# One-hand bypass pruning shears

## Who and why
Home gardeners and nursery staff cut flowers and living shoots with one hand while the other holds the stem. They need bypass shears, in which a sharp blade passes a blunt hook, that go in a pocket between cuts.

## Cutting
- Green stems up to 18 mm in one cut.
- Tie wire up to 1 mm, without using the main edge.
- Force at the stem: at least 3 times the hand's. The hand's centre is taken 35 mm in from the handle ends.
- Hand travel at that point: 75 mm at most.
- No permanent bend when the hand squeezes with 300 N on a stem that won't cut.

## Opening and locking
- Opens by itself, and adds no more than 10 N to the squeeze.
- Survives being let fly open 10,000 times.
- Locks shut with the thumb of the hand that holds it, with 10 N at most.
- Stays locked when 50 N pulls the handles apart at the hand's centre.

## Carrying and care
- Locked size: within 210 x 70 x 22 mm.
- Mass: 160 g at most.
- Hangs on a 3 mm nail.
- Lives with rain, soil and sticky sap.
- The blades come apart for sharpening with one common metric spanner.

## Business
- 400,000 a year.
- Factory cost: 4 euros at most.
- The maker is a hand-tool works. Each piece may have its own tooling.
- Assembly is bench work with hand presses only. Blades must not need matching in pairs.

# The design

Positions are from the pivot: x toward the handle ends, y toward the palm, z = 0 where the blades touch.

## Design decisions

**1. Reach, force and hand span set the levers.** The jaw reaches 58 mm from the pivot and the handles 147 mm, so the hand's centre is at 112 mm. The jaws open 35° and overrun the locked position by 2.5°. Hand travel is 2 × 112 × sin 18.75° = 72 mm. Handles 10 mm shorter would give an 18 mm stem only 102 ÷ 36 = 2.8 times the hand's force at the end of the cut, instead of 3.1.
- Opening 45° would let thick stems lie deeper, but needs 90 mm of hand travel.
- Handles 12 mm longer, at the length limit, would gain force, but need 80 mm of travel.

Both break the 75 mm limit. The price is that an 18 mm stem stops 39 mm from the pivot.

**2. Flat steel blades, plastic handles.** Solid steel handles are too heavy: a bar of only 15 × 12 × 90 mm weighs 127 g, and there are two. Plastic shells riveted to the tangs would meet the mass, but add four shells and their rivets. The cost aim decides for one PA6-GF30 body moulded straight round each tang, whose bent shape keys it.

**3. A hard edge against a stainless hook.** The cutting blade is C75 spring steel, 2.8 mm thick, with a 22° bevel and a non-stick lacquer against sap and rust. The hook needs no keen edge, so it is hardened 420 stainless without a coating. It is 3.2 mm thick where ground. Its concave edge holds the stem, and a groove 0.15 mm deep in its sliding face takes sap. A notch at the root of the cutting edge shears wire.

**4. The tangs carry the squeeze.** They run to x = 108, almost under the hand's centre. Both are weakest beside the spring. The counter blade's tang is 3.4 mm thick and about 7.7 mm deep there: 300 × 85 ÷ (3.4 × 7.7² ÷ 6) = 760 MPa. The cutting blade's is 2.8 mm thick and about 8.2 mm deep: 300 × 86 ÷ (2.8 × 8.2² ÷ 6) = 820 MPa. Inside corners see more, an estimated 1,130 MPa with the hand further out, still below the hardened steels' yield of about 1,300 MPa or more.

**5. A pivot that keeps its setting and comes apart.** A rivet is cheaper but can't be undone for sharpening. The bolt's 8.2 mm square neck slips into an 8.3 mm hole in the counter blade, so one 8 mm spanner on the nut is enough and no press is needed. The blade turns on a 7.95 mm hardened shoulder. A hard twig jammed 18 mm from the pivot loads it with 300 × 112 ÷ 18 + 300 = 2,170 N, or 2,170 ÷ (7.95 × 2.7) = 101 MPa.

A wave washer presses the blades together with about 35 N, so they need no matching. The washer under the nut is keyed to the bolt, so the moving blade can't turn the nut.

**6. A spring close to the pivot.** At x = 33 a coil spring works between 24.1 and 44.2 mm. At x = 60 its stroke would be 37.5 mm instead of 20, and a coil that long bows out more easily. The spring is 8.4 mm outside, of 0.9 mm wire with 18 active coils, about 0.76 N/mm and 53 mm free. Shut, it gives 22 N, which the hand feels as 22 × 33 ÷ 112 = 6.5 N. Fully open, it still gives 6.7 N × 27.6 mm = 185 Nmm, a little less when it bows, against an estimated 80 Nmm of pivot friction.

**7. One bar locks the jaws and stops them opening.** A catch at the tail would need the other hand. A thumb slider near the pivot moves a steel bar 3.8 mm into a notch in the cutting blade's heel. Nose and notch are undercut by 12°, so the spring draws them together and a knock can't shake the lock free. A small squeeze releases it.

Drawn back, the same nose meets a horn on the heel at 35°. The spring gives up ½ × 0.76 × (28.9² − 8.8²) = 290 Nmm on the way, less friction. The blow is estimated at 1,100 N, so the bar rests on a steel stud of the counter blade, and the horn's root has a 1.5 mm radius.

**8. A slider that can't rest halfway.** It is acetal and snaps on to a rail. Two flexible leaves climb a V in the handle that spans the whole travel, so the slider is thrown to one end or the other.

**9. Handles shaped by the hand and the stops.** The lower handle has a forefinger rest and a stop pad; the upper has a thumb shoulder and an eye for the nail. If the jaws are empty, a 300 N squeeze puts 300 × 112 ÷ 43.5 = 770 N on the pad, about 28 MPa on what the hollows of both handles leave of it. The lock's channel drains to the handle's inner side.

## Making, at 400,000 a year

- **Counter blade:** stud half sheared and outline blanked in one die; square hole broached; hardened, tumbled; inner face, sap groove and hook bevel ground. The inner face carries 0.2 mm of grinding stock.
- **Cutting blade:** blanked, hardened, tumbled, ground on faces and bevel, lacquered; bore ground last, so that lacquer doesn't take up its 0.05 mm of play.
- **Handles:** injection moulded round the tangs, with 1.5° of draft from the middle plane. Hollows open to the inner side and keep the walls even.
- **Pivot bolt:** cold headed, the washer's square trimmed, thread rolled, shoulder case hardened and ground, nickel plated. Its steps fall away from the head.
- **Lock bar:** blanked, hardened, tumbled.
- **Washer:** blanked, tumbled, zinc plated.
- **Slider:** injection moulded, with a side core from each end for the room above its lips.
- **Spring:** coiled from 301 stainless wire, with closed ends.
- **Bought:** wave washer 8.2 × 13 × 0.2 mm; M5 lock nut to ISO 7040.

## Assembly

1. Start with each blade finished and its handle moulded on.
2. Push the lock bar into its channel from the front.
3. Press the slider on to the rail with a hand press.
4. Put the bolt through the counter blade and oil its shoulder.
5. Lay the cutting blade on the bolt's shoulder.
6. Add the wave washer, keyed washer and nut. Run the nut down until the wave is flat, then back it off 15°, which leaves 0.03 mm.
7. Squeeze the spring on to its two pegs with the handles open.
8. Try the cut, the return and the lock.

## Check against the brief

- **18 mm stem:** it fits 39 mm from the pivot; whether one squeeze cuts it is to be tested.
- **1 mm wire:** to be tested.
- **3 times the hand's force:** met by the levers alone, but missed at the stem in a 100 N squeeze. At 18 mm the arm grows from 31 to 36 mm during the cut, so the ratio falls from 3.6 to 112 ÷ 36 = 3.1. At 16 mm it stays above 3.2. The force at the stem must be measured, as pivot friction and the spring can use up the small margin over 3. The spring takes about 5.5 N at the end of the cut, so a 100 N squeeze gives (100 − 5.5) × 112 ÷ 36 ÷ 100 = 2.9 times even without friction. The hook's throat must hold an 18 mm stem nearer the pivot.
- **Hand travel:** met, 72 mm of the 75 mm allowed.
- **300 N squeeze:** met for the tangs by the sums above. The plastic, an estimated 70 MPa behind a tang's tip, is to be tested.
- **Opens by itself:** to be tested; the spring's 185 Nmm faces an estimated 80 Nmm of friction.
- **Spring's share of the squeeze:** met, 6.5 N against 10 N.
- **10,000 free openings:** to be tested.
- **Thumb force:** estimated at 5 to 6 N, to be tested.
- **50 N on the locked handles:** met for the steel. With the spring's 21 N the nose takes (50 × 112 + 21 × 33) ÷ 11 = 570 N, and the bar about 560 MPa at its notch. The handle's roof over the bar's tail takes 570 × 13 ÷ 14.5 = 510 N; the stress in that plastic is still to be worked out.
- **Size:** met, about 198 × 62 × 20 mm within 210 × 70 × 22 mm.
- **Mass:** estimated at 136 to 151 g against 160 g, to be weighed.
- **3 mm nail:** met; the eye clears more than 3.5 mm.
- **Rain, soil and sap:** to be tested.
- **One spanner:** met, 8 mm.
- **Hand presses, no matched blades:** met; the slider needs an estimated 175 N.
- **Cost:** not costed; quotes must show 4 euros or less before tooling is ordered. Blanked blades, handles moulded in place and a standard nut serve it.

Weak spots, the first and last still open:
- Once a side load flattens the wave washer, the 0.03 mm of play becomes about 0.1 mm at the tip, and soft shoots may fold in. If they do in the cutting trial, the wave washer must be stiffer.
- The lock bar's inside corners start to yield when about 90 N pulls the locked handles apart.
- Forcing the slider against a blocked nose breaks it at an estimated 250 N or more.
- A resharpened edge is bare carbon steel and needs oil. The buyer must be asked whether that will do; if not, the blade must be stainless.

design.py (build123d, millimetres) builds the pieces and their assembly, and ends with product, the parts list, where each made piece names the folder of its shop programs. Its other words: bodies: what moves as one, the first standing still; joins: how the copies of a body hold; joints: a tree, each at 0 in the pose drawn; after: joints that move first; holds_by: the pair that keeps a setting, or hand, or load; stops: copies that meet at the end of a range; followers: pushed along until they touch; springs: their two ends; order: each copy with the way it comes from, and how far; show: about six seconds of the product at work; stands: false if it is held, hung or bolted down; limbs: a latch, tab or flap that bends as part of its piece; yearly: how many are made in a year; spec: the ratings, loads, sizes and flows of such a product.

FILE: design.py
"""One-hand bypass secateurs for stems to 18 mm, shut and locked.

Blades and handles are drawn about the pivot: x toward the tails, y toward the palm, z = 0 where the blades touch.
The lock is drawn with x along its travel: the bar from the pivot, the slider from its own middle. Outlines are corners (x, y, radius).
"""
from functools import cache
from math import cos, degrees, radians, sin, tan

from build123d import *


TILT, PIVOT_HEIGHT = 30, 102.4
OPEN = 35
DRAFT, CORE_DRAFT = 1.5, 0.6


def turned(x, y, angle):
    return tuple(Vector(x, y).rotate(Axis.Z, angle))[:2]


# Lock: the slider's lips snap into the grooves of a rail, and its post drives a steel bar whose nose works on the cutting blade's heel.
# The bar lies on a stud of the counter blade. The nose is undercut, so the handles are squeezed to free it.
# Two ridged leaves, one a side, climb a V in the handle, which throws the slider to either end.
LOCK_ANGLE, TRAVEL = 17, 3.8
SEAT_Y, GROOVE_Y, RAIL_Y, BLOCK_Y, BLOCK_X = 12.6, 13.8, 14.7, 15.1, 36.9
SLIDER_X, SLIDER_L, SLIDER_SOLE, SLIDER_BAND, SLIDER_WAIST, SLIDER_TOP = 27, 19.5, 15.4, 14, 16.5, 17.9
RIBS, RIB_PITCH, RIB_D = 4, 3.5, 1.2
RAIL_W, LIP, SLIDER_W, SLIDER_LEAN, PLAY = 10, 0.5, 14.4, 20, 0.2
STUD_X, STUD_Y, STUD_D, STUD_H = 24, 3, 4, 1.9
STUD_AT = turned(STUD_X, STUD_Y, LOCK_ANGLE)
BAR_T, BAR_LOW, BAR_HIGH, BAR_END = 2.5, STUD_Y + STUD_D / 2, 12.3, 38.5  # the tail bears up under the channel's roof
NOSE_X, NOSE_LOW, NOSE_Y, NOSE_UNDERCUT, HEEL_X, HORN_X = 10, 1, 4, 12, 12.3, 15.7
HORN_R, NOSE_R, NOTCH_R = 1.5, 2, 1  # inside corners that take the blow when the handles fly open
POST_FROM, POST_TO, POST_END = -5.7, -1.9, 10.8
LEAF_X, LEAF_Z, LEAF_END, LEAF_ROOT, LEAF_TIP = -1, 5.9, -0.5, (3, 1.9, 0.1), (1.6, 1.1, 0.55)  # (width, thickness, ridge)
LEAF_PRELOAD, HUMP_RISE, HUMP_H, HUMP_LEAD = 0.06, 1.1, 1.3, 3
SOLE_Y, LIP_Z, LIP_END = SEAT_Y + PLAY, RAIL_W / 2 - LIP, BLOCK_X - SLIDER_X - TRAVEL - PLAY


def flank(x):
    """A point on the undercut top of the bar's nose."""
    return x, NOSE_Y + (HEEL_X - x) * tan(radians(NOSE_UNDERCUT))


NOTCH_FROM, NOTCH_TO, NOTCH_Y = SLIDER_X + POST_FROM - 0.1, SLIDER_X + POST_TO + 0.1, POST_END - PLAY
BAR = [
    (NOSE_X, NOSE_LOW, 0.6), (16.8, NOSE_LOW, 1.5), (18.4, BAR_LOW, 1.2), (STUD_X + 1, BAR_LOW, 2), (BAR_END, BAR_LOW + 0.6, 0.6), (BAR_END, BAR_HIGH, 0.6),
    (NOTCH_TO, BAR_HIGH, 0.5), (NOTCH_TO, NOTCH_Y, NOTCH_R), (NOTCH_FROM, NOTCH_Y, NOTCH_R), (NOTCH_FROM, BAR_HIGH, 0.5),
    (16, BAR_HIGH - 0.4, 1), (*flank(13.5), NOSE_R), (*flank(NOSE_X), 0.5),
]

# Spring: each end coil is pushed on to a peg, at the bottom of a pocket that reaches down to the tang
SPRING_X, SPRING_D, WIRE = 33, 8.4, 0.9
SPRING_HIGH, SPRING_LOW, SPRING_FREE, COILS = 13, -12.5, 53, 18
PEG_H, PEG_GRIP, PEG_TIP, POCKET_W, POCKET_LEAN = 6, 0.4, 5, 9.4, 16

# Blades
HOOK_T, BLADE_T, BEVEL = 3.2, 2.8, 22
HOOK_STOCK, GROUND_TO = 0.2, 18.5  # the inner face is ground as far as the blade sweeps
HOOK_LAND, HOOK_BEVEL = 2, 60
HOOK_EDGE = [(-11, 8.6, 13), (-11.3, -14.4, 6), (-30, -28.1, 45), (-50.3, -25.3, 1)]
HOOK = [
    *HOOK_EDGE, (-50.1, -30.2, 1), (-31, -32.6, 95), (-9, -27.3, 4), (-4.6, -20.2, 5), (9, -17.3, 20), (17.7, -4, 16), (15.6, 5.9, 2), (19.2, 6.4, 1.5),
    (21.3, 5.1, 2), (25.5, 5.3, 3), (27.4, SPRING_HIGH, 1.6), (39, SPRING_HIGH, 2), (43, 11, 6), (70, 13.3, 50),  # tang
    (108, 13, 2), (107, 18, 2), (70, 19.8, 50), (44.5, 18, 6), (38, 24.2, 2), (16.5, 17.3, 3),  # tang
    (13, 17.7, 2), (4, 15.5, 30),
]
SAP_AT, SAP_ANGLE, SAP_L, SAP_W, SAP_DEPTH = (-22, -25.8), 15, 22, 2, 0.15  # sap groove
BLADE_EDGE = [(-49.1, -27.9, 0.5), (-29.5, -30.3, 42), (-5.7, -15, 0.6)]  # sharp back to the hook's throat
BLADE = [
    *BLADE_EDGE, (-7.8, -11.8, 1.8), (-4.2, -9.6, 1.8), (-0.5, -15.8, 3),  # wire notch
    (6.5, -16.8, 50), (16.5, -17.5, 10),
    (41, -25, 6), (48, -21.5, 6), (75, -19.6, 50), (108, -20.8, 2), (108, -15.8, 2), (66, SPRING_LOW, 50), (27, SPRING_LOW, 4), (21.8, -7, 2),  # tang
    (16.3, -6.8, 2), (15.8, -3.5, 2),
    *[(*turned(*p, LOCK_ANGLE), 0.5) for p in [(HEEL_X, NOSE_LOW - 1), (NOSE_X - 0.8, NOSE_LOW - 1), flank(NOSE_X - 0.8), flank(HEEL_X)]],  # lock notch
    (*turned(HEEL_X + 0.4, NOSE_Y, LOCK_ANGLE + OPEN / 2), 10),  # rim that bars the lock while open
    *[(*turned(x, flank(x - TRAVEL)[1], LOCK_ANGLE + OPEN), r) for x, r in [(HEEL_X + 0.3, HORN_R), (HORN_X, 0.6)]],  # stop horn
    (5.8, 16, 0.6), (-11.5, 10.1, 50), (-31, -8.8, 100), (-43, -21.6, 8), (-48.6, -22.9, 1.5), (-49.8, -25.9, 2),
]

# Pivot: the bolt's square neck slips into the counter blade, which keys it. A wave washer presses the blades together, and the nut leaves it
# SIDE_PLAY short of flat. The washer under the nut is keyed on a second square, so the blade can't turn the nut.
HEAD_D, DIMPLE_D = 12, 1.6
HEAD_H, HEAD_DOME = 2.6, 0.5
SQUARE_HOLE, SQUARE_R, NECK_PLAY, NECK_D, NECK_Z = 8.3, 1.2, 0.1, 10, 0.2
BORE, BORE_PLAY, SHOULDER_END = 8, 0.05, 0.1 - BLADE_T
KEY, KEY_D, KEY_END, KEY_PLAY, KEY_R = 5.6, 7.4, -4, 0.15, 0.6
WAVE_D, WAVE_T, SIDE_PLAY, WASHER_D, WASHER_T = 13, 0.2, 0.03, 14, 2
THREAD, PITCH, BOLT_END = 5, 0.8, -11.6  # M5 x 0.8
SQUARE, SHOULDER_R, THREAD_END, CROWN_Z = SQUARE_HOLE - NECK_PLAY, (BORE - BORE_PLAY) / 2, KEY_END - PITCH, HOOK_T + HEAD_H
BOLT = [
    (0, BOLT_END, 0), (THREAD / 2 - 0.6, BOLT_END, 0), (THREAD / 2, BOLT_END + 0.6, 0), (THREAD / 2, KEY_END, 0), (KEY_D / 2, KEY_END, 0.2), (KEY_D / 2, SHOULDER_END, 0),
    (SHOULDER_R, SHOULDER_END, 0.1), (SHOULDER_R, NECK_Z, 0), (NECK_D / 2, NECK_Z + 0.5, 0), (NECK_D / 2, HOOK_T, 0),
    (HEAD_D / 2, HOOK_T, 0.2), (HEAD_D / 2, CROWN_Z - HEAD_DOME - 0.8, 0.5), (HEAD_D / 2 - 1, CROWN_Z - HEAD_DOME, 0.3),
    (2.8, CROWN_Z, 15), (DIMPLE_D / 2, CROWN_Z, 0), (0, CROWN_Z - 0.3, 0),
]
SQUARES = [(KEY, KEY_END, SHOULDER_END), (SQUARE, NECK_Z, HOOK_T)]  # (across flats, from z, to z)

# Handles. Ridge rows: (x, y of the crease along the side, half thickness); the facets below and above it lean by the slopes.
# Edges run clockwise, each with its form: (half width of the land, reach of the flank at FORM_Z, radius between them).
FORM_Z = 9
UPPER_RIDGE, UPPER_SLOPES = [(0, 2.5, 7.8), (20, 7, 7.8), (40, 11, 7.8), (60, 11.5, 7.9), (95, 11, 8), (125, 7, 7.9), (155, -1, 7.5)], (7, 2.5)
LOWER_RIDGE, LOWER_SLOPES = [(5, -26, 6.2), (20, -16, 7.1), (35, -12.7, 7.3), (55, -11.7, 7.3), (90, -9.5, 7.5), (120, -13, 7.3), (155, -25, 6.2)], (8, 3)
UPPER_FACE, LOWER_FACE = 1, -2
UPPER_BACK = [(35, 31), (40, 24.7), (43, 22.3), (48, 21.2), (60, 23), (73, 23.7), (100, 22.6), (115, 20.2), (130, 16.5), (151, 9.2)]
LOWER_BACK = [(144.5, -37), (142.3, -33.5), (140, -31.8), (135, -30), (120, -26), (105, -23.7), (80, -22.9), (65, -23.5), (52, -25), (46, -26.4), (39.5, -30.5)]
FINGER_REST = [(41.5, -30.5), (36, -26), (30, -23.6), (22, -22), (16, -22.8), (10, -25)]
UPPER_EDGES = [
    ([turned(x, 15.8, LOCK_ANGLE) for x in (12, 48)], (6.5, 14, 3.3)),  # top of the head
    ([(31.5, 26.3), (36, 27.4), (41.5, 25.2)], (5.4, 7, 4.5)),  # thumb shoulder
    (UPPER_BACK, (6, 12, 7)),
    ([(143.5, 13.5), (146.3, 10.8), (147, 8), (145, 3.8), (139, -2)], (6, 2.5, 1.5)),  # tail
    ([(146, -0.8), (135, 2.6), (125, 5.1), (110, 7.6), (95, 9), (70, 9.1), (60, 8.6), (54, 7.9), (50, 5.3), (47.8, 1), (47.3, -2)], (5, 6, 0.8)),  # underside
    ([(50, UPPER_FACE), (18, UPPER_FACE)], (6.2, 3, 0.8)),
    ([(21, -2), (20.3, 2.5), (18.3, 8.5), (14.7, 14), (11.9, 17.7), (10.2, 22)], (6.9, 3, 1.2)),  # front
]
LOWER_EDGES = [
    (LOWER_BACK, (4.4, 11.5, 5.5)),
    ([(46.5, -27.2), (41, -28.4), (35.5, -26.8)], (3.8, 9, 4)),  # finger bump
    (FINGER_REST, (5, 8, 6)),
    ([(16, -25.5), (9.5, -19)], (5, 4, 1.5)),
    ([(9.5, -22.7), (14, -17.2), (18, -12.4), (20.7, -7.2), (22.2, -2.3), (22.8, 0.5)], (5.8, 3, 1.2)),  # front
    ([(20, LOWER_FACE), (52, LOWER_FACE)], (5.9, 3.5, 0.8)),
    ([(48.3, 0.5), (49.2, -2.5), (52, -7.5), (57, -9.8), (65, -9.7), (75, -9.8), (100, -11), (115, -13.6), (130, -17.8), (140, -22.5), (145, -26.9),
      (146.9, -31.3), (146.2, -33.7), (144, -34.7), (141, -34.5)], (5.7, 2, 1.5)),  # inner side and tip
]
EYE = [(119, 7.3, 0), (128.6, 4.1, 9), (134.8, -6.1, 3.5), (144.4, 3.3, 1), (130, 8, 0)]
EYE_HOLE = [(131.6, 4, 0.8), (134.8, -2.7, 1.5), (139.5, 1.9, 0.8)]
THUMB_GROOVES, FINGER_GROOVES, GROOVE_PITCH, GROOVE_SWEEP = (51, 3, 0.6), (22, 4, 0.8), 3.1, 12  # (first x, count, radius)
PAD_FROM, PAD_TO, PAD_Y = 41.2, 45.8, -1
EYE_T, PAD_W = 3.2, 11
SHUT = -degrees((UPPER_FACE - PAD_Y) / PAD_TO)

# Hollows, open to the inner side: (x, y of one end of the floor, x, y of the other, from z, to z). The cores beside a tang hold it in the mould.
CORE_L = 35
CORE_ANGLE = LOCK_ANGLE - CORE_DRAFT  # all side cores of the upper handle draw along or square to this
UPPER_HOLLOWS = [
    (*turned(41.1, BAR_LOW + 2, LOCK_ANGLE), *turned(43.8, BAR_LOW + 2, LOCK_ANGLE), -3.6, -0.9),  # drains the lock bar's channel
    *[(*floor, -4, 1.6) for floor in [(42.3, 17.3, 58.5, 18), (60.7, 18.2, 77, 18.4), (79.2, 18.4, 91.1, 17.9), (93.3, 17.8, 105.3, 17.2)]],  # beside the tang
    (44.5, 9.3, 56, 10.3, -3.7, 3.7), (108.6, 17.8, 121.3, 15.2, -3.8, 3.8),  # under and behind the tang
    *[(*floor, z, z + 1.6) for floor in [(124, 14.8, 130, 13.2), (132.3, 12.5, 143.5, 9)] for z in (-3.9, 2.3)],  # beside the eye
]
LOWER_HOLLOWS = [
    (16.5, -18.8, 21.3, -18.5, 1.2, 4.4), (23.6, -18.7, 28.6, -19.7, 1.2, 4.4),  # ahead of the spring
    (31.6, -20.3, 34.4, -21, -1.2, 1.7), (39.3, -22.5, 42.7, -22.5, -2.5, 4.2),  # through its peg and behind it
    (PAD_TO + 0.3, -20.8, 61.5, -19.6, -2.5, 4), (63.7, -19.4, 78.5, -19, -1.4, 4), (80.7, -19, 92, -19.3, -1.4, 4), (94.2, -19.4, 105.6, -19.7, -1.4, 4),  # beside the tang
    (109.6, -20.6, 125, -23.7, -3.9, 3.9), (127.2, -24.3, 142, -29.6, -3.9, 3.9),  # behind the tang
]

LOCK, BAR_Z = Rot(0, 0, LOCK_ANGLE), -HOOK_STOCK - PLAY - BAR_T


def outline(corners):
    with BuildSketch() as sketch:
        with BuildLine():
            FilletPolyline([c[:2] for c in corners], radius=[c[2] for c in corners], close=True)
        make_face()
    return sketch.sketch


def y_on(points, x):
    return Spline(points).find_intersection_points(Axis((x, 0, 0), (0, 1, 0)))[0].Y


def across(path, u=0):
    """The plane square to a path: x to its right, y along z."""
    return Plane(path @ u, x_dir=(path % u).cross(Vector(0, 0, 1)), z_dir=-(path % u))


def level(y):
    """The plane at that y, which faces down: its axes are x and z."""
    return Plane.XZ.offset(-y)


def edge_line(corners):
    """The line of a cutting edge, run on past its ends."""
    points = [Vector(c[:2]) for c in corners]
    for end, near in ((0, 1), (-1, -2)):
        points[end] += (points[end] - points[near]).normalized()
    with BuildLine() as edge:
        FilletPolyline(points, radius=[c[2] for c in corners[1:-1]])
    return edge.wire()


def bevel(corners, angle, height):
    """What the wheel takes off along a cutting edge at z = 0, with the metal to its left."""
    path = edge_line(corners)
    with BuildPart() as ground:
        with BuildSketch(across(path)):
            Polygon((0, 0), (-abs(height) / tan(radians(angle)), height), (0.5, height), (0.5, 0), align=None)
        sweep(path=path)
    return ground.part


@cache
def make_counter_blade():
    with BuildPart() as blade:
        with BuildSketch(Plane.XY.offset(HOOK_T)):
            add(outline(HOOK))
            RectangleRounded(SQUARE_HOLE, SQUARE_HOLE, SQUARE_R, mode=Mode.SUBTRACT)  # keys the bolt
        extrude(amount=-HOOK_T - HOOK_STOCK)
        with BuildSketch(), Locations((GROUND_TO, 0)):
            Rectangle(80, 80, align=(Align.MAX, Align.CENTER))
        extrude(amount=-HOOK_STOCK, mode=Mode.SUBTRACT)
        for z, mode in [(HOOK_T, Mode.SUBTRACT), (-HOOK_STOCK, Mode.ADD)]:  # the stud is half sheared; the handle covers its pit
            with Locations((*STUD_AT, z)):
                Cylinder(STUD_D / 2, STUD_H, align=(Align.CENTER, Align.CENTER, Align.MAX), mode=mode)
        add(Pos(0, 0, HOOK_LAND) * bevel(HOOK_EDGE, HOOK_BEVEL, HOOK_T - HOOK_LAND + 0.2), mode=Mode.SUBTRACT)
        with BuildSketch(), Locations(SAP_AT):
            Rectangle(SAP_L, SAP_W, rotation=SAP_ANGLE)
        extrude(amount=SAP_DEPTH, mode=Mode.SUBTRACT)
    return blade.part


@cache
def make_cutting_blade():
    with BuildPart() as blade:
        extrude(outline(BLADE), BLADE_T, dir=(0, 0, -1))
        Hole(BORE / 2)
        add(bevel(BLADE_EDGE, BEVEL, -BLADE_T - 0.2), mode=Mode.SUBTRACT)
    return blade.part


def edge_form(points, land, reach, radius):
    """The waste along one edge of a handle: it leaves a drafted land, a radius and a flank on each side."""
    path = Spline(points)
    half = [(land * tan(radians(DRAFT)), land, radius), (reach, FORM_Z, 0), (-1.5, FORM_Z, 0)]
    form = outline([(0, 0, 0), *half, *[(x, -z, r) for x, z, r in half[::-1]]])
    return Solid.sweep(across(path) * form.face(), Wire([path]))


def grip(ridge, slopes, edges):
    """A handle's outer body: a slab with two facets a side, cut out by the forms of its edges."""
    forms = [edge_form(points, *form) for points, form in edges]
    below, above = (24 * tan(radians(s)) for s in slopes)
    with BuildPart() as slab:
        for x, y, w in ridge:
            with BuildSketch(Plane.YZ.offset(x)):
                half = [(y - 24, w - below), (y, w), (y + 24, w - above)]
                Polygon(*[(v, -z) for v, z in half], *half[::-1], align=None)
        loft()
        add(forms, mode=Mode.SUBTRACT)
    return slab.solids().sort_by(SortBy.VOLUME)[0]  # the larger solid is the waste round it


def grooves(points, first, count, radius):
    """Grip grooves across an edge, which run out down its sides."""
    path = Spline(points)
    places = [across(path, path.param_at_point((x, y_on(points, x)))) for x in (first + k * GROOVE_PITCH for k in range(count))]
    return [p * Location((GROOVE_SWEEP - radius / 4, 0, 0), (0, 0, 130)) * Solid.make_torus(GROOVE_SWEEP, radius, major_angle=100) for p in places]


def hollow(draw, x0, y0, x1, y1, z0, z1):
    """A drafted pocket that opens from its rounded floor along draw."""
    a, b = Vector(x0, y0, z0), Vector(x1, y1, z1)
    mouth, grow = Plane((a + b) / 2 + draw * CORE_L, x_dir=(0, 0, 1), z_dir=-draw), CORE_L * tan(radians(CORE_DRAFT))
    floor = Plane(a, z_dir=Vector(y0 - y1, x1 - x0) * draw.Y)
    with BuildPart() as pocket:
        with BuildSketch(mouth):
            RectangleRounded(z1 - z0 + 2 * grow, abs((b - a).dot(mouth.y_dir)) + 2 * grow, min((z1 - z0) * 0.45, 1.4) + grow)
        extrude(amount=CORE_L + 6, taper=CORE_DRAFT)
        split(bisect_by=floor)
        fillet(pocket.faces().sort_by(Axis(a, draw))[0].edges(), min((z1 - z0) * 0.3, 0.8))
    return pocket.part


def inner_core(side, angle, hollows, floor):
    """The ribbed hollows of a handle, and the spring's pocket round its peg. The pocket's front leans out, where the open spring bends."""
    draw = Vector(turned(0, -side, angle))
    rooms = [hollow(draw, *row) for row in hollows]
    pocket = hollow(draw, SPRING_X - 12, floor, SPRING_X + POCKET_W / 2, floor, -POCKET_W / 2, POCKET_W / 2)
    with BuildPart() as peg:
        for height, d in [(0, SPRING_D - 2 * WIRE + PEG_GRIP), (PEG_H, PEG_TIP)]:
            with BuildSketch(level(floor - side * height)), Locations((SPRING_X + height * tan(radians(angle)) / 2, 0)):
                Circle(d / 2)
        loft()
    with BuildPart() as core:
        add(pocket)
        split(bisect_by=Plane((SPRING_X - POCKET_W / 2 + 0.2, floor, 0), z_dir=turned(1, 0, -side * POCKET_LEAN)))
        add(peg.part, mode=Mode.SUBTRACT)
        add(rooms)
    return core.part


def mirrored(half):
    """A section across the lock from its near half, as corners (y, z, radius)."""
    return outline([*half, *[(y, -z, r) for y, z, r in half[::-1] if z]])


@cache
def upper_body():
    front, back = SLIDER_X - SLIDER_SOLE / 2 - 0.1, SLIDER_X + SLIDER_SOLE / 2 + TRAVEL + 0.1
    foot, neck, head = SEAT_Y - 1, LIP_Z - PLAY, RAIL_W / 2
    with BuildPart() as rail:
        with BuildSketch(Plane.YZ.offset(BLOCK_X)):  # the bevel leads the slider's lips in
            add(mirrored([(foot, neck, 0), (GROOVE_Y, neck, 0), (GROOVE_Y, head, 0), (GROOVE_Y + 0.15, head, 0), (RAIL_Y, LIP_Z + 0.05, 0), (RAIL_Y + 0.1, 0, 0)]))
        extrude(amount=front - 1.7 - BLOCK_X)
        with BuildSketch(Plane.YZ.offset(BLOCK_X)):
            add(mirrored([(foot, head, 0), (BLOCK_Y - 0.1, head, 0.6), (BLOCK_Y, 0, 0)]))
        extrude(amount=back + 2.5 - BLOCK_X)
    with BuildPart() as eye:
        extrude(outline(EYE), EYE_T / 2, both=True)
        extrude(outline(EYE_HOLE), EYE_T / 2, both=True, mode=Mode.SUBTRACT)
        fillet(eye.edges().group_by(Axis.Z)[0] + eye.edges().group_by(Axis.Z)[-1], 0.7)
    body, marks = grip(UPPER_RIDGE, UPPER_SLOPES, UPPER_EDGES), grooves(UPPER_BACK, *THUMB_GROOVES)
    with BuildPart() as handle:
        add(body)
        add(marks, mode=Mode.SUBTRACT)
        with BuildSketch(Plane(LOCK)):
            Polygon((front, SEAT_Y), (back, SEAT_Y), (back + 2.8, SEAT_Y + 4), (front - 2.8, SEAT_Y + 4), align=None)
        extrude(amount=FORM_Z, both=True, mode=Mode.SUBTRACT)
        add([LOCK * rail.part, eye.part])
    return handle.part


@cache
def lower_body():
    body, marks = grip(LOWER_RIDGE, LOWER_SLOPES, LOWER_EDGES), grooves(FINGER_REST, *FINGER_GROOVES)
    with BuildPart() as handle:
        add(body)
        add(marks, mode=Mode.SUBTRACT)
        with BuildSketch(), Locations((PAD_TO, PAD_Y)):  # the stop pad leans so that it lands flat
            RectangleRounded(PAD_TO - PAD_FROM, 3, 0.3, rotation=SHUT, align=Align.MAX)
        extrude(amount=PAD_W / 2, both=True, taper=CORE_DRAFT)
    return handle.part

def upper_cores():
    """The upper handle's rooms: inner hollows, the lock bar's channel, and the slots for the slider's post and leaves."""
    end, wide = BAR_END + TRAVEL + 0.7, 2 * (HOOK_STOCK + BAR_T + 2 * PLAY)
    with BuildPart() as channel:  # its floor lies along the travel, its roof close over the bar's tail; it is deeper ahead of the stud
        for x, low in [(end, BAR_LOW), (STUD_X, NOSE_LOW - 0.4)]:
            with BuildSketch(Plane.YZ.offset(x).rotated((0, 0, -CORE_DRAFT))), Locations((low, 0)):
                Rectangle(BAR_HIGH - low, wide, align=(Align.MIN, Align.CENTER))
            extrude(amount=-60, taper=-CORE_DRAFT)
        split(bisect_by=Plane.XY, keep=Keep.BOTTOM)
    wall, middle = LEAF_Z + PLAY, LEAF_X + TRAVEL / 2
    leaf = (LEAF_X - LEAF_ROOT[0] / 2 - 0.1, LEAF_X + LEAF_ROOT[0] / 2 + TRAVEL)
    with BuildPart() as slots:  # the leaves' slots drain into the spring's pocket
        for y, x0, x1, z0, z1 in [
            (POST_END, POST_FROM, POST_TO + TRAVEL, -wide / 2 - 0.2, 0.3),
            *[(LEAF_END - 0.3, *leaf, *z) for z in [(-wall, 0.1 - wide / 2), (HOOK_T - 0.03, wall)]],
        ]:
            floor = Plane((SLIDER_X, y, 0), x_dir=(1, 0, 0), z_dir=(0, -1, 0)).rotated((0, 0, -CORE_DRAFT))
            with BuildSketch(floor), Locations((x0, z0)):
                Rectangle(x1 - x0, z1 - z0, align=Align.MIN)
            extrude(amount=-40, taper=-CORE_DRAFT)
        crest = LEAF_Z - LEAF_PRELOAD - HUMP_RISE
        for side in (-1, 1):  # the top of each V slopes back into the wall and leads the leaf's tip in
            for height, z in [(0, crest), (HUMP_H, crest), (HUMP_H + HUMP_LEAD, wall + 0.1)]:
                with BuildSketch(floor.offset(-height)):
                    Polygon((middle, side * z), *[(middle + k * TRAVEL, side * (z + 2 * HUMP_RISE)) for k in (side, -side)], align=None)
            loft(ruled=True, mode=Mode.SUBTRACT)
    return inner_core(1, CORE_ANGLE, UPPER_HOLLOWS, SPRING_HIGH), LOCK * channel.part, LOCK * slots.part


def lower_core():
    return inner_core(-1, 0, LOWER_HOLLOWS, SPRING_LOW)


def make_upper_handle():
    body, rooms = upper_body(), [make_counter_blade(), *upper_cores()]
    with BuildPart() as handle:
        add(body)
        add(rooms, mode=Mode.SUBTRACT)
    return handle.part


def make_lower_handle():
    body, rooms = lower_body(), [make_cutting_blade(), lower_core()]
    with BuildPart() as handle:
        add(body)
        add(rooms, mode=Mode.SUBTRACT)
    return handle.part


def make_lock_bar():
    with BuildPart() as bar:
        extrude(outline(BAR), BAR_T, dir=(0, 0, 1))
    return bar.part


def saddle_room():
    """The room between the slider's bevelled lips, up to its roof, which is thin enough to let them spread."""
    with BuildPart() as room:
        with BuildSketch(Plane.YZ):
            add(mirrored([(SEAT_Y - 0.3, LIP_Z + 0.5, 0), (SOLE_Y + 0.5, LIP_Z, 0), (SLIDER_WAIST, LIP_Z - 0.1, 0)]))
        extrude(amount=SLIDER_L / 2 + 2, both=True)
    return room.part


def rail_rooms(end):
    """The two rooms for the rail's head above the slider's lips, from its leaves to one end."""
    start = LEAF_X + end * LEAF_ROOT[0] / 2
    with BuildPart() as rooms:
        with BuildSketch(Plane.YZ.offset(start)):
            with Locations([(GROOVE_Y - PLAY / 2, z * (RAIL_W / 2 + PLAY - 0.8)) for z in (-1, 1)]):
                Rectangle(BLOCK_Y - GROOVE_Y + PLAY, 1.6, align=(Align.MIN, Align.CENTER))
        extrude(amount=end * 40, taper=-CORE_DRAFT)
        if end > 0:  # behind the lips they pass the block at the grooves' end
            with BuildSketch(Plane.YZ.offset(LIP_END)):
                with Locations([(SEAT_Y - 0.2, z * (RAIL_W / 2 + PLAY - 0.8)) for z in (-1, 1)]):
                    Rectangle(2, 1.6, align=(Align.MIN, Align.CENTER))
            extrude(amount=30, taper=-CORE_DRAFT)
    return rooms.part


def make_lock_slider():
    lean = tan(radians(SLIDER_LEAN))
    side = SLIDER_W / 2 - (SLIDER_TOP - SLIDER_BAND) * lean + 0.35
    with BuildPart() as rib:
        with BuildLine(Plane.ZY) as arch:
            FilletPolyline((-side, SLIDER_BAND), (0.1 - side, SLIDER_TOP - 0.1), (side - 0.1, SLIDER_TOP - 0.1), (side, SLIDER_BAND), radius=1.5)
        with BuildSketch(Plane(arch.wire() @ 0, z_dir=arch.wire() % 0)):
            Circle(RIB_D / 2)
        sweep()
    with BuildPart() as leaf:  # detent leaf
        for y, z, (width, thickness, ridge) in [(SLIDER_WAIST, LEAF_Z, LEAF_ROOT), (SOLE_Y, LEAF_Z + 0.12, LEAF_ROOT), (LEAF_END, LEAF_Z, LEAF_TIP)]:
            with BuildSketch(level(y)), Locations((LEAF_X, z)):
                Polygon((0, 0), (-width / 2, -ridge), (-width / 2, -thickness), (width / 2, -thickness), (width / 2, -ridge), align=None)
        loft(ruled=True)
    rooms = [saddle_room(), rail_rooms(-1), rail_rooms(1)]
    with BuildPart() as slider:
        with BuildSketch(level(SLIDER_BAND)) as band:
            RectangleRounded(SLIDER_L + 2 * (SLIDER_WAIST - SLIDER_BAND) * lean, SLIDER_W, 3.5)
        extrude(amount=SLIDER_BAND - SLIDER_TOP, taper=SLIDER_LEAN)
        fillet(slider.edges().group_by(Axis.Y)[-1], 1.1)
        extrude(band.sketch, SLIDER_BAND - SOLE_Y, taper=-DRAFT)
        with GridLocations(RIB_PITCH, 0, RIBS, 1):
            add(rib.part)
        for end in (-1, 1):
            split(bisect_by=Plane((end * SLIDER_SOLE / 2, SOLE_Y, 0), z_dir=(end * (SOLE_Y - SLIDER_WAIST), (SLIDER_L - SLIDER_SOLE) / 2, 0)))
        add(rooms, mode=Mode.SUBTRACT)
        with BuildSketch(level(SLIDER_WAIST)), Locations((POST_FROM, BAR_Z)):  # post
            Rectangle(POST_TO - POST_FROM, BAR_T, align=Align.MIN)
        extrude(amount=SLIDER_WAIST - POST_END, taper=CORE_DRAFT)
        fillet(slider.faces().sort_by(Axis.Y)[0].edges().filter_by(Axis.Z), NOTCH_R - PLAY)
        add([leaf.part, mirror(leaf.part, Plane.XY, mode=Mode.PRIVATE)])
    return slider.part


def make_pivot_bolt():
    with BuildPart() as bolt:
        with BuildSketch(Plane.XZ):
            add(outline(BOLT))
        revolve()
        for flats, low, high in SQUARES:
            with BuildSketch(Plane.XY.offset(low)):
                Circle(HEAD_D / 2)
                Rectangle(flats, flats, mode=Mode.SUBTRACT)
            extrude(amount=high - low, mode=Mode.SUBTRACT)
    return bolt.part


def make_spring():
    with BuildPart() as spring:
        with BuildSketch():
            Circle(SPRING_D / 2)
            Circle(SPRING_D / 2 - WIRE, mode=Mode.SUBTRACT)
        extrude(amount=SPRING_HIGH - SPRING_LOW)
    return spring.part


def make_wave_washer():
    with BuildPart() as washer:  # three waves 0.45 high, pressed to this height with 35 N
        with BuildSketch():
            Circle(WAVE_D / 2)
            Circle(BORE / 2 + 0.1, mode=Mode.SUBTRACT)
        extrude(amount=WAVE_T + SIDE_PLAY)
    return washer.part


def make_washer():
    with BuildPart() as washer:
        with BuildSketch():
            Circle(WASHER_D / 2)
            RectangleRounded(KEY + KEY_PLAY, KEY + KEY_PLAY, KEY_R, mode=Mode.SUBTRACT)
        extrude(amount=WASHER_T)
    return washer.part


def make_lock_nut():
    with BuildPart() as nut:  # ISO 7040 M5
        with BuildSketch():
            RegularPolygon(8 / 2, 6, major_radius=False)
        extrude(amount=6.2)
        with BuildSketch(Plane.XZ):
            Polygon((THREAD / 2, 0), (4, 0), (4.7, 0.5), (4.7, 4.2), (4, 4.7), (3.75, 4.7), (3.75, 5.6), (3.2, 6.2), (THREAD / 2, 6.2), align=None)
        revolve(mode=Mode.INTERSECT)
    return nut.part


POSE = Pos(0, 0, PIVOT_HEIGHT) * Rot(90, 0, 0) * Rot(0, 0, -TILT)
WASHER_Z = -BLADE_T - WAVE_T - SIDE_PLAY

if __name__ == "__main__":
    assembly = Compound(children=[
        POSE * make_counter_blade(),  # Counter blade-1
        POSE * make_upper_handle(),  # Upper handle-1
        POSE * make_cutting_blade(),  # Cutting blade-1
        POSE * make_lower_handle(),  # Lower handle-1
        POSE * make_pivot_bolt(),  # Pivot bolt-1
        POSE * Location((0, 0, WASHER_Z)) * make_wave_washer(),  # Wave washer-1
        POSE * Location((0, 0, WASHER_Z), (180, 0, 0)) * make_washer(),  # Washer-1
        POSE * Location((0, 0, WASHER_Z - WASHER_T), (180, 0, 0)) * make_lock_nut(),  # Lock nut-1
        POSE * Location((SPRING_X, SPRING_LOW, 0), (-90, 0, 0)) * make_spring(),  # Spring-1
        POSE * LOCK * Pos(0, 0, BAR_Z) * make_lock_bar(),  # Lock bar-1
        POSE * LOCK * Pos(SLIDER_X, 0, 0) * make_lock_slider(),  # Lock slider-1
    ])


def at(x, y, z=0):
    return list((POSE * Pos(x, y, z)).position)


def way(angle):
    return [cos(radians(angle - TILT)), 0, sin(radians(angle - TILT))]


LEAVES, LEAF_MID = {"near leaf": 1, "far leaf": -1}, LEAF_Z - LEAF_ROOT[1] / 2

product = {
    "name": "Bypass secateurs",
    "yearly": 400000,
    "pieces": {
        "Counter blade": {"folder": "counter_blade", "material": "stainless steel 420", "finish": "stainless steel"},
        "Cutting blade": {"folder": "cutting_blade", "material": "spring steel", "finish": "black paint"},  # C75 strip under a non-stick lacquer
        "Upper handle": {"folder": "upper_handle", "material": "PA6-GF30", "finish": "#00a9bf plastic"},
        "Lower handle": {"folder": "lower_handle", "material": "PA6-GF30", "finish": "#00a9bf plastic"},
        "Pivot bolt": {"folder": "pivot_bolt", "material": "case-hardening steel 16MnCr5", "finish": "nickel",
                       "threads": [{"male": True, "d": THREAD, "pitch": PITCH, "from": [0, 0, BOLT_END], "to": [0, 0, THREAD_END]}]},
        "Lock bar": {"folder": "lock_bar", "material": "stainless steel 420", "finish": "stainless steel"},
        "Lock slider": {"folder": "lock_slider", "material": "acetal (POM)", "finish": "#ff5212 plastic"},
        "Spring": {"folder": "spring", "material": "stainless spring steel 301", "finish": "stainless steel"},
        "Washer": {"folder": "washer", "material": "steel DC01", "finish": "zinc steel"},
        "Wave washer": {"bought": "wave spring washer 8.2 x 13 x 0.2, free height 0.45, 40 N flat", "material": "stainless spring steel 301", "finish": "stainless steel"},
        "Lock nut": {"bought": "ISO7040 M5"},
    },
    "bodies": {
        "hook": ["Counter blade-1", "Upper handle-1", "Pivot bolt-1", "Wave washer-1", "Washer-1", "Lock nut-1"],
        "blade": ["Cutting blade-1", "Lower handle-1"],
        "slider": ["Lock slider-1", "Lock bar-1"],
    },
    "joins": [["Upper handle-1", "Counter blade-1", "overmould"], ["Lower handle-1", "Cutting blade-1", "overmould"],
              ["Lock slider-1", "Upper handle-1", "snap"]],
    "joints": [
        {"name": "open", "type": "hinge", "on": "hook", "moves": "blade", "at": at(0, 0), "axis": [0, 1, 0], "range": [SHUT, OPEN], "after": {"unlock": TRAVEL}},
        {"name": "unlock", "type": "slide", "on": "hook", "moves": "slider", "at": at(*turned(SLIDER_X, SEAT_Y, LOCK_ANGLE)), "axis": way(LOCK_ANGLE),
         "range": [0, TRAVEL], "after": {"open": SHUT}, "holds_by": ["Lock slider-1", "Upper handle-1"]},
    ],
    "stops": [
        {"joint": "open", "at": SHUT, "between": ["Lower handle-1", "Upper handle-1"]},
        {"joint": "open", "at": OPEN, "between": ["Cutting blade-1", "Lock bar-1"]},
        {"joint": "unlock", "at": 0, "between": ["Lock slider-1", "Upper handle-1"]},
        {"joint": "unlock", "at": TRAVEL, "between": ["Lock slider-1", "Upper handle-1"]},
    ],
    "limbs": [{"name": name, "of": "Lock slider-1", "range": [0, 6], "axis": way(LOCK_ANGLE + 90 - 90 * side),
               "box": [[LEAF_X - LEAF_ROOT[0] / 2, LEAF_END - 0.2, side * LEAF_MID - 1.5], [LEAF_X + LEAF_ROOT[0] / 2, SOLE_Y - 0.1, side * LEAF_MID + 1.5]],
               "at": at(*turned(SLIDER_X + LEAF_X, SOLE_Y - 0.1, LOCK_ANGLE), side * LEAF_MID)} for name, side in LEAVES.items()],
    "followers": [{"joint": name, "between": [name, "Upper handle-1"], "toward": -1} for name in LEAVES],
    "springs": [{"copy": "Spring-1", "from": ["blade", at(SPRING_X, SPRING_LOW)], "to": ["hook", at(SPRING_X, SPRING_HIGH)]}],
    "order": [
        {"put": ["Counter blade-1"]},
        {"put": ["Upper handle-1"], "from": way(0), "travel": 60},  # it is moulded in place round the tang, not pushed on
        {"put": ["Lock bar-1"], "from": way(LOCK_ANGLE + 180), "travel": 50},
        {"put": ["Lock slider-1"], "from": way(LOCK_ANGLE + 90), "travel": 20},
        {"put": ["Pivot bolt-1"], "from": [0, -1, 0], "travel": 20},
        {"group": "lever", "steps": [{"put": ["Cutting blade-1"]}, {"put": ["Lower handle-1"], "from": way(0), "travel": 60}]},  # moulded in place too
        {"put": ["@lever"], "from": [0, 1, 0], "travel": 25},
        {"put": ["Wave washer-1"], "from": [0, 1, 0], "travel": 15},
        {"put": ["Washer-1"], "from": [0, 1, 0], "travel": 15},
        {"put": ["Lock nut-1"], "from": [0, 1, 0], "travel": 15},
        {"put": ["Spring-1"], "from": [0, 1, 0], "travel": 20},  # it is squeezed and pushed on to its pegs with the handles open
    ],
    "show": [
        {"move": {"open": SHUT}, "seconds": 0.3},
        {"move": {"unlock": TRAVEL}, "seconds": 0.6},
        {"move": {"open": OPEN}, "seconds": 1},
        {"move": {"open": SHUT}, "seconds": 1},
        {"move": {"open": OPEN}, "seconds": 1},
        {"move": {"open": SHUT}, "seconds": 1},
        {"move": {"unlock": 0}, "seconds": 0.6},
        {"move": {"open": 0}, "seconds": 0.3},
    ],
    "stands": False,
    "spec": {"grams": 136, "loads": [{"joint": "open", "newtons": 300}]},  # a full squeeze
}
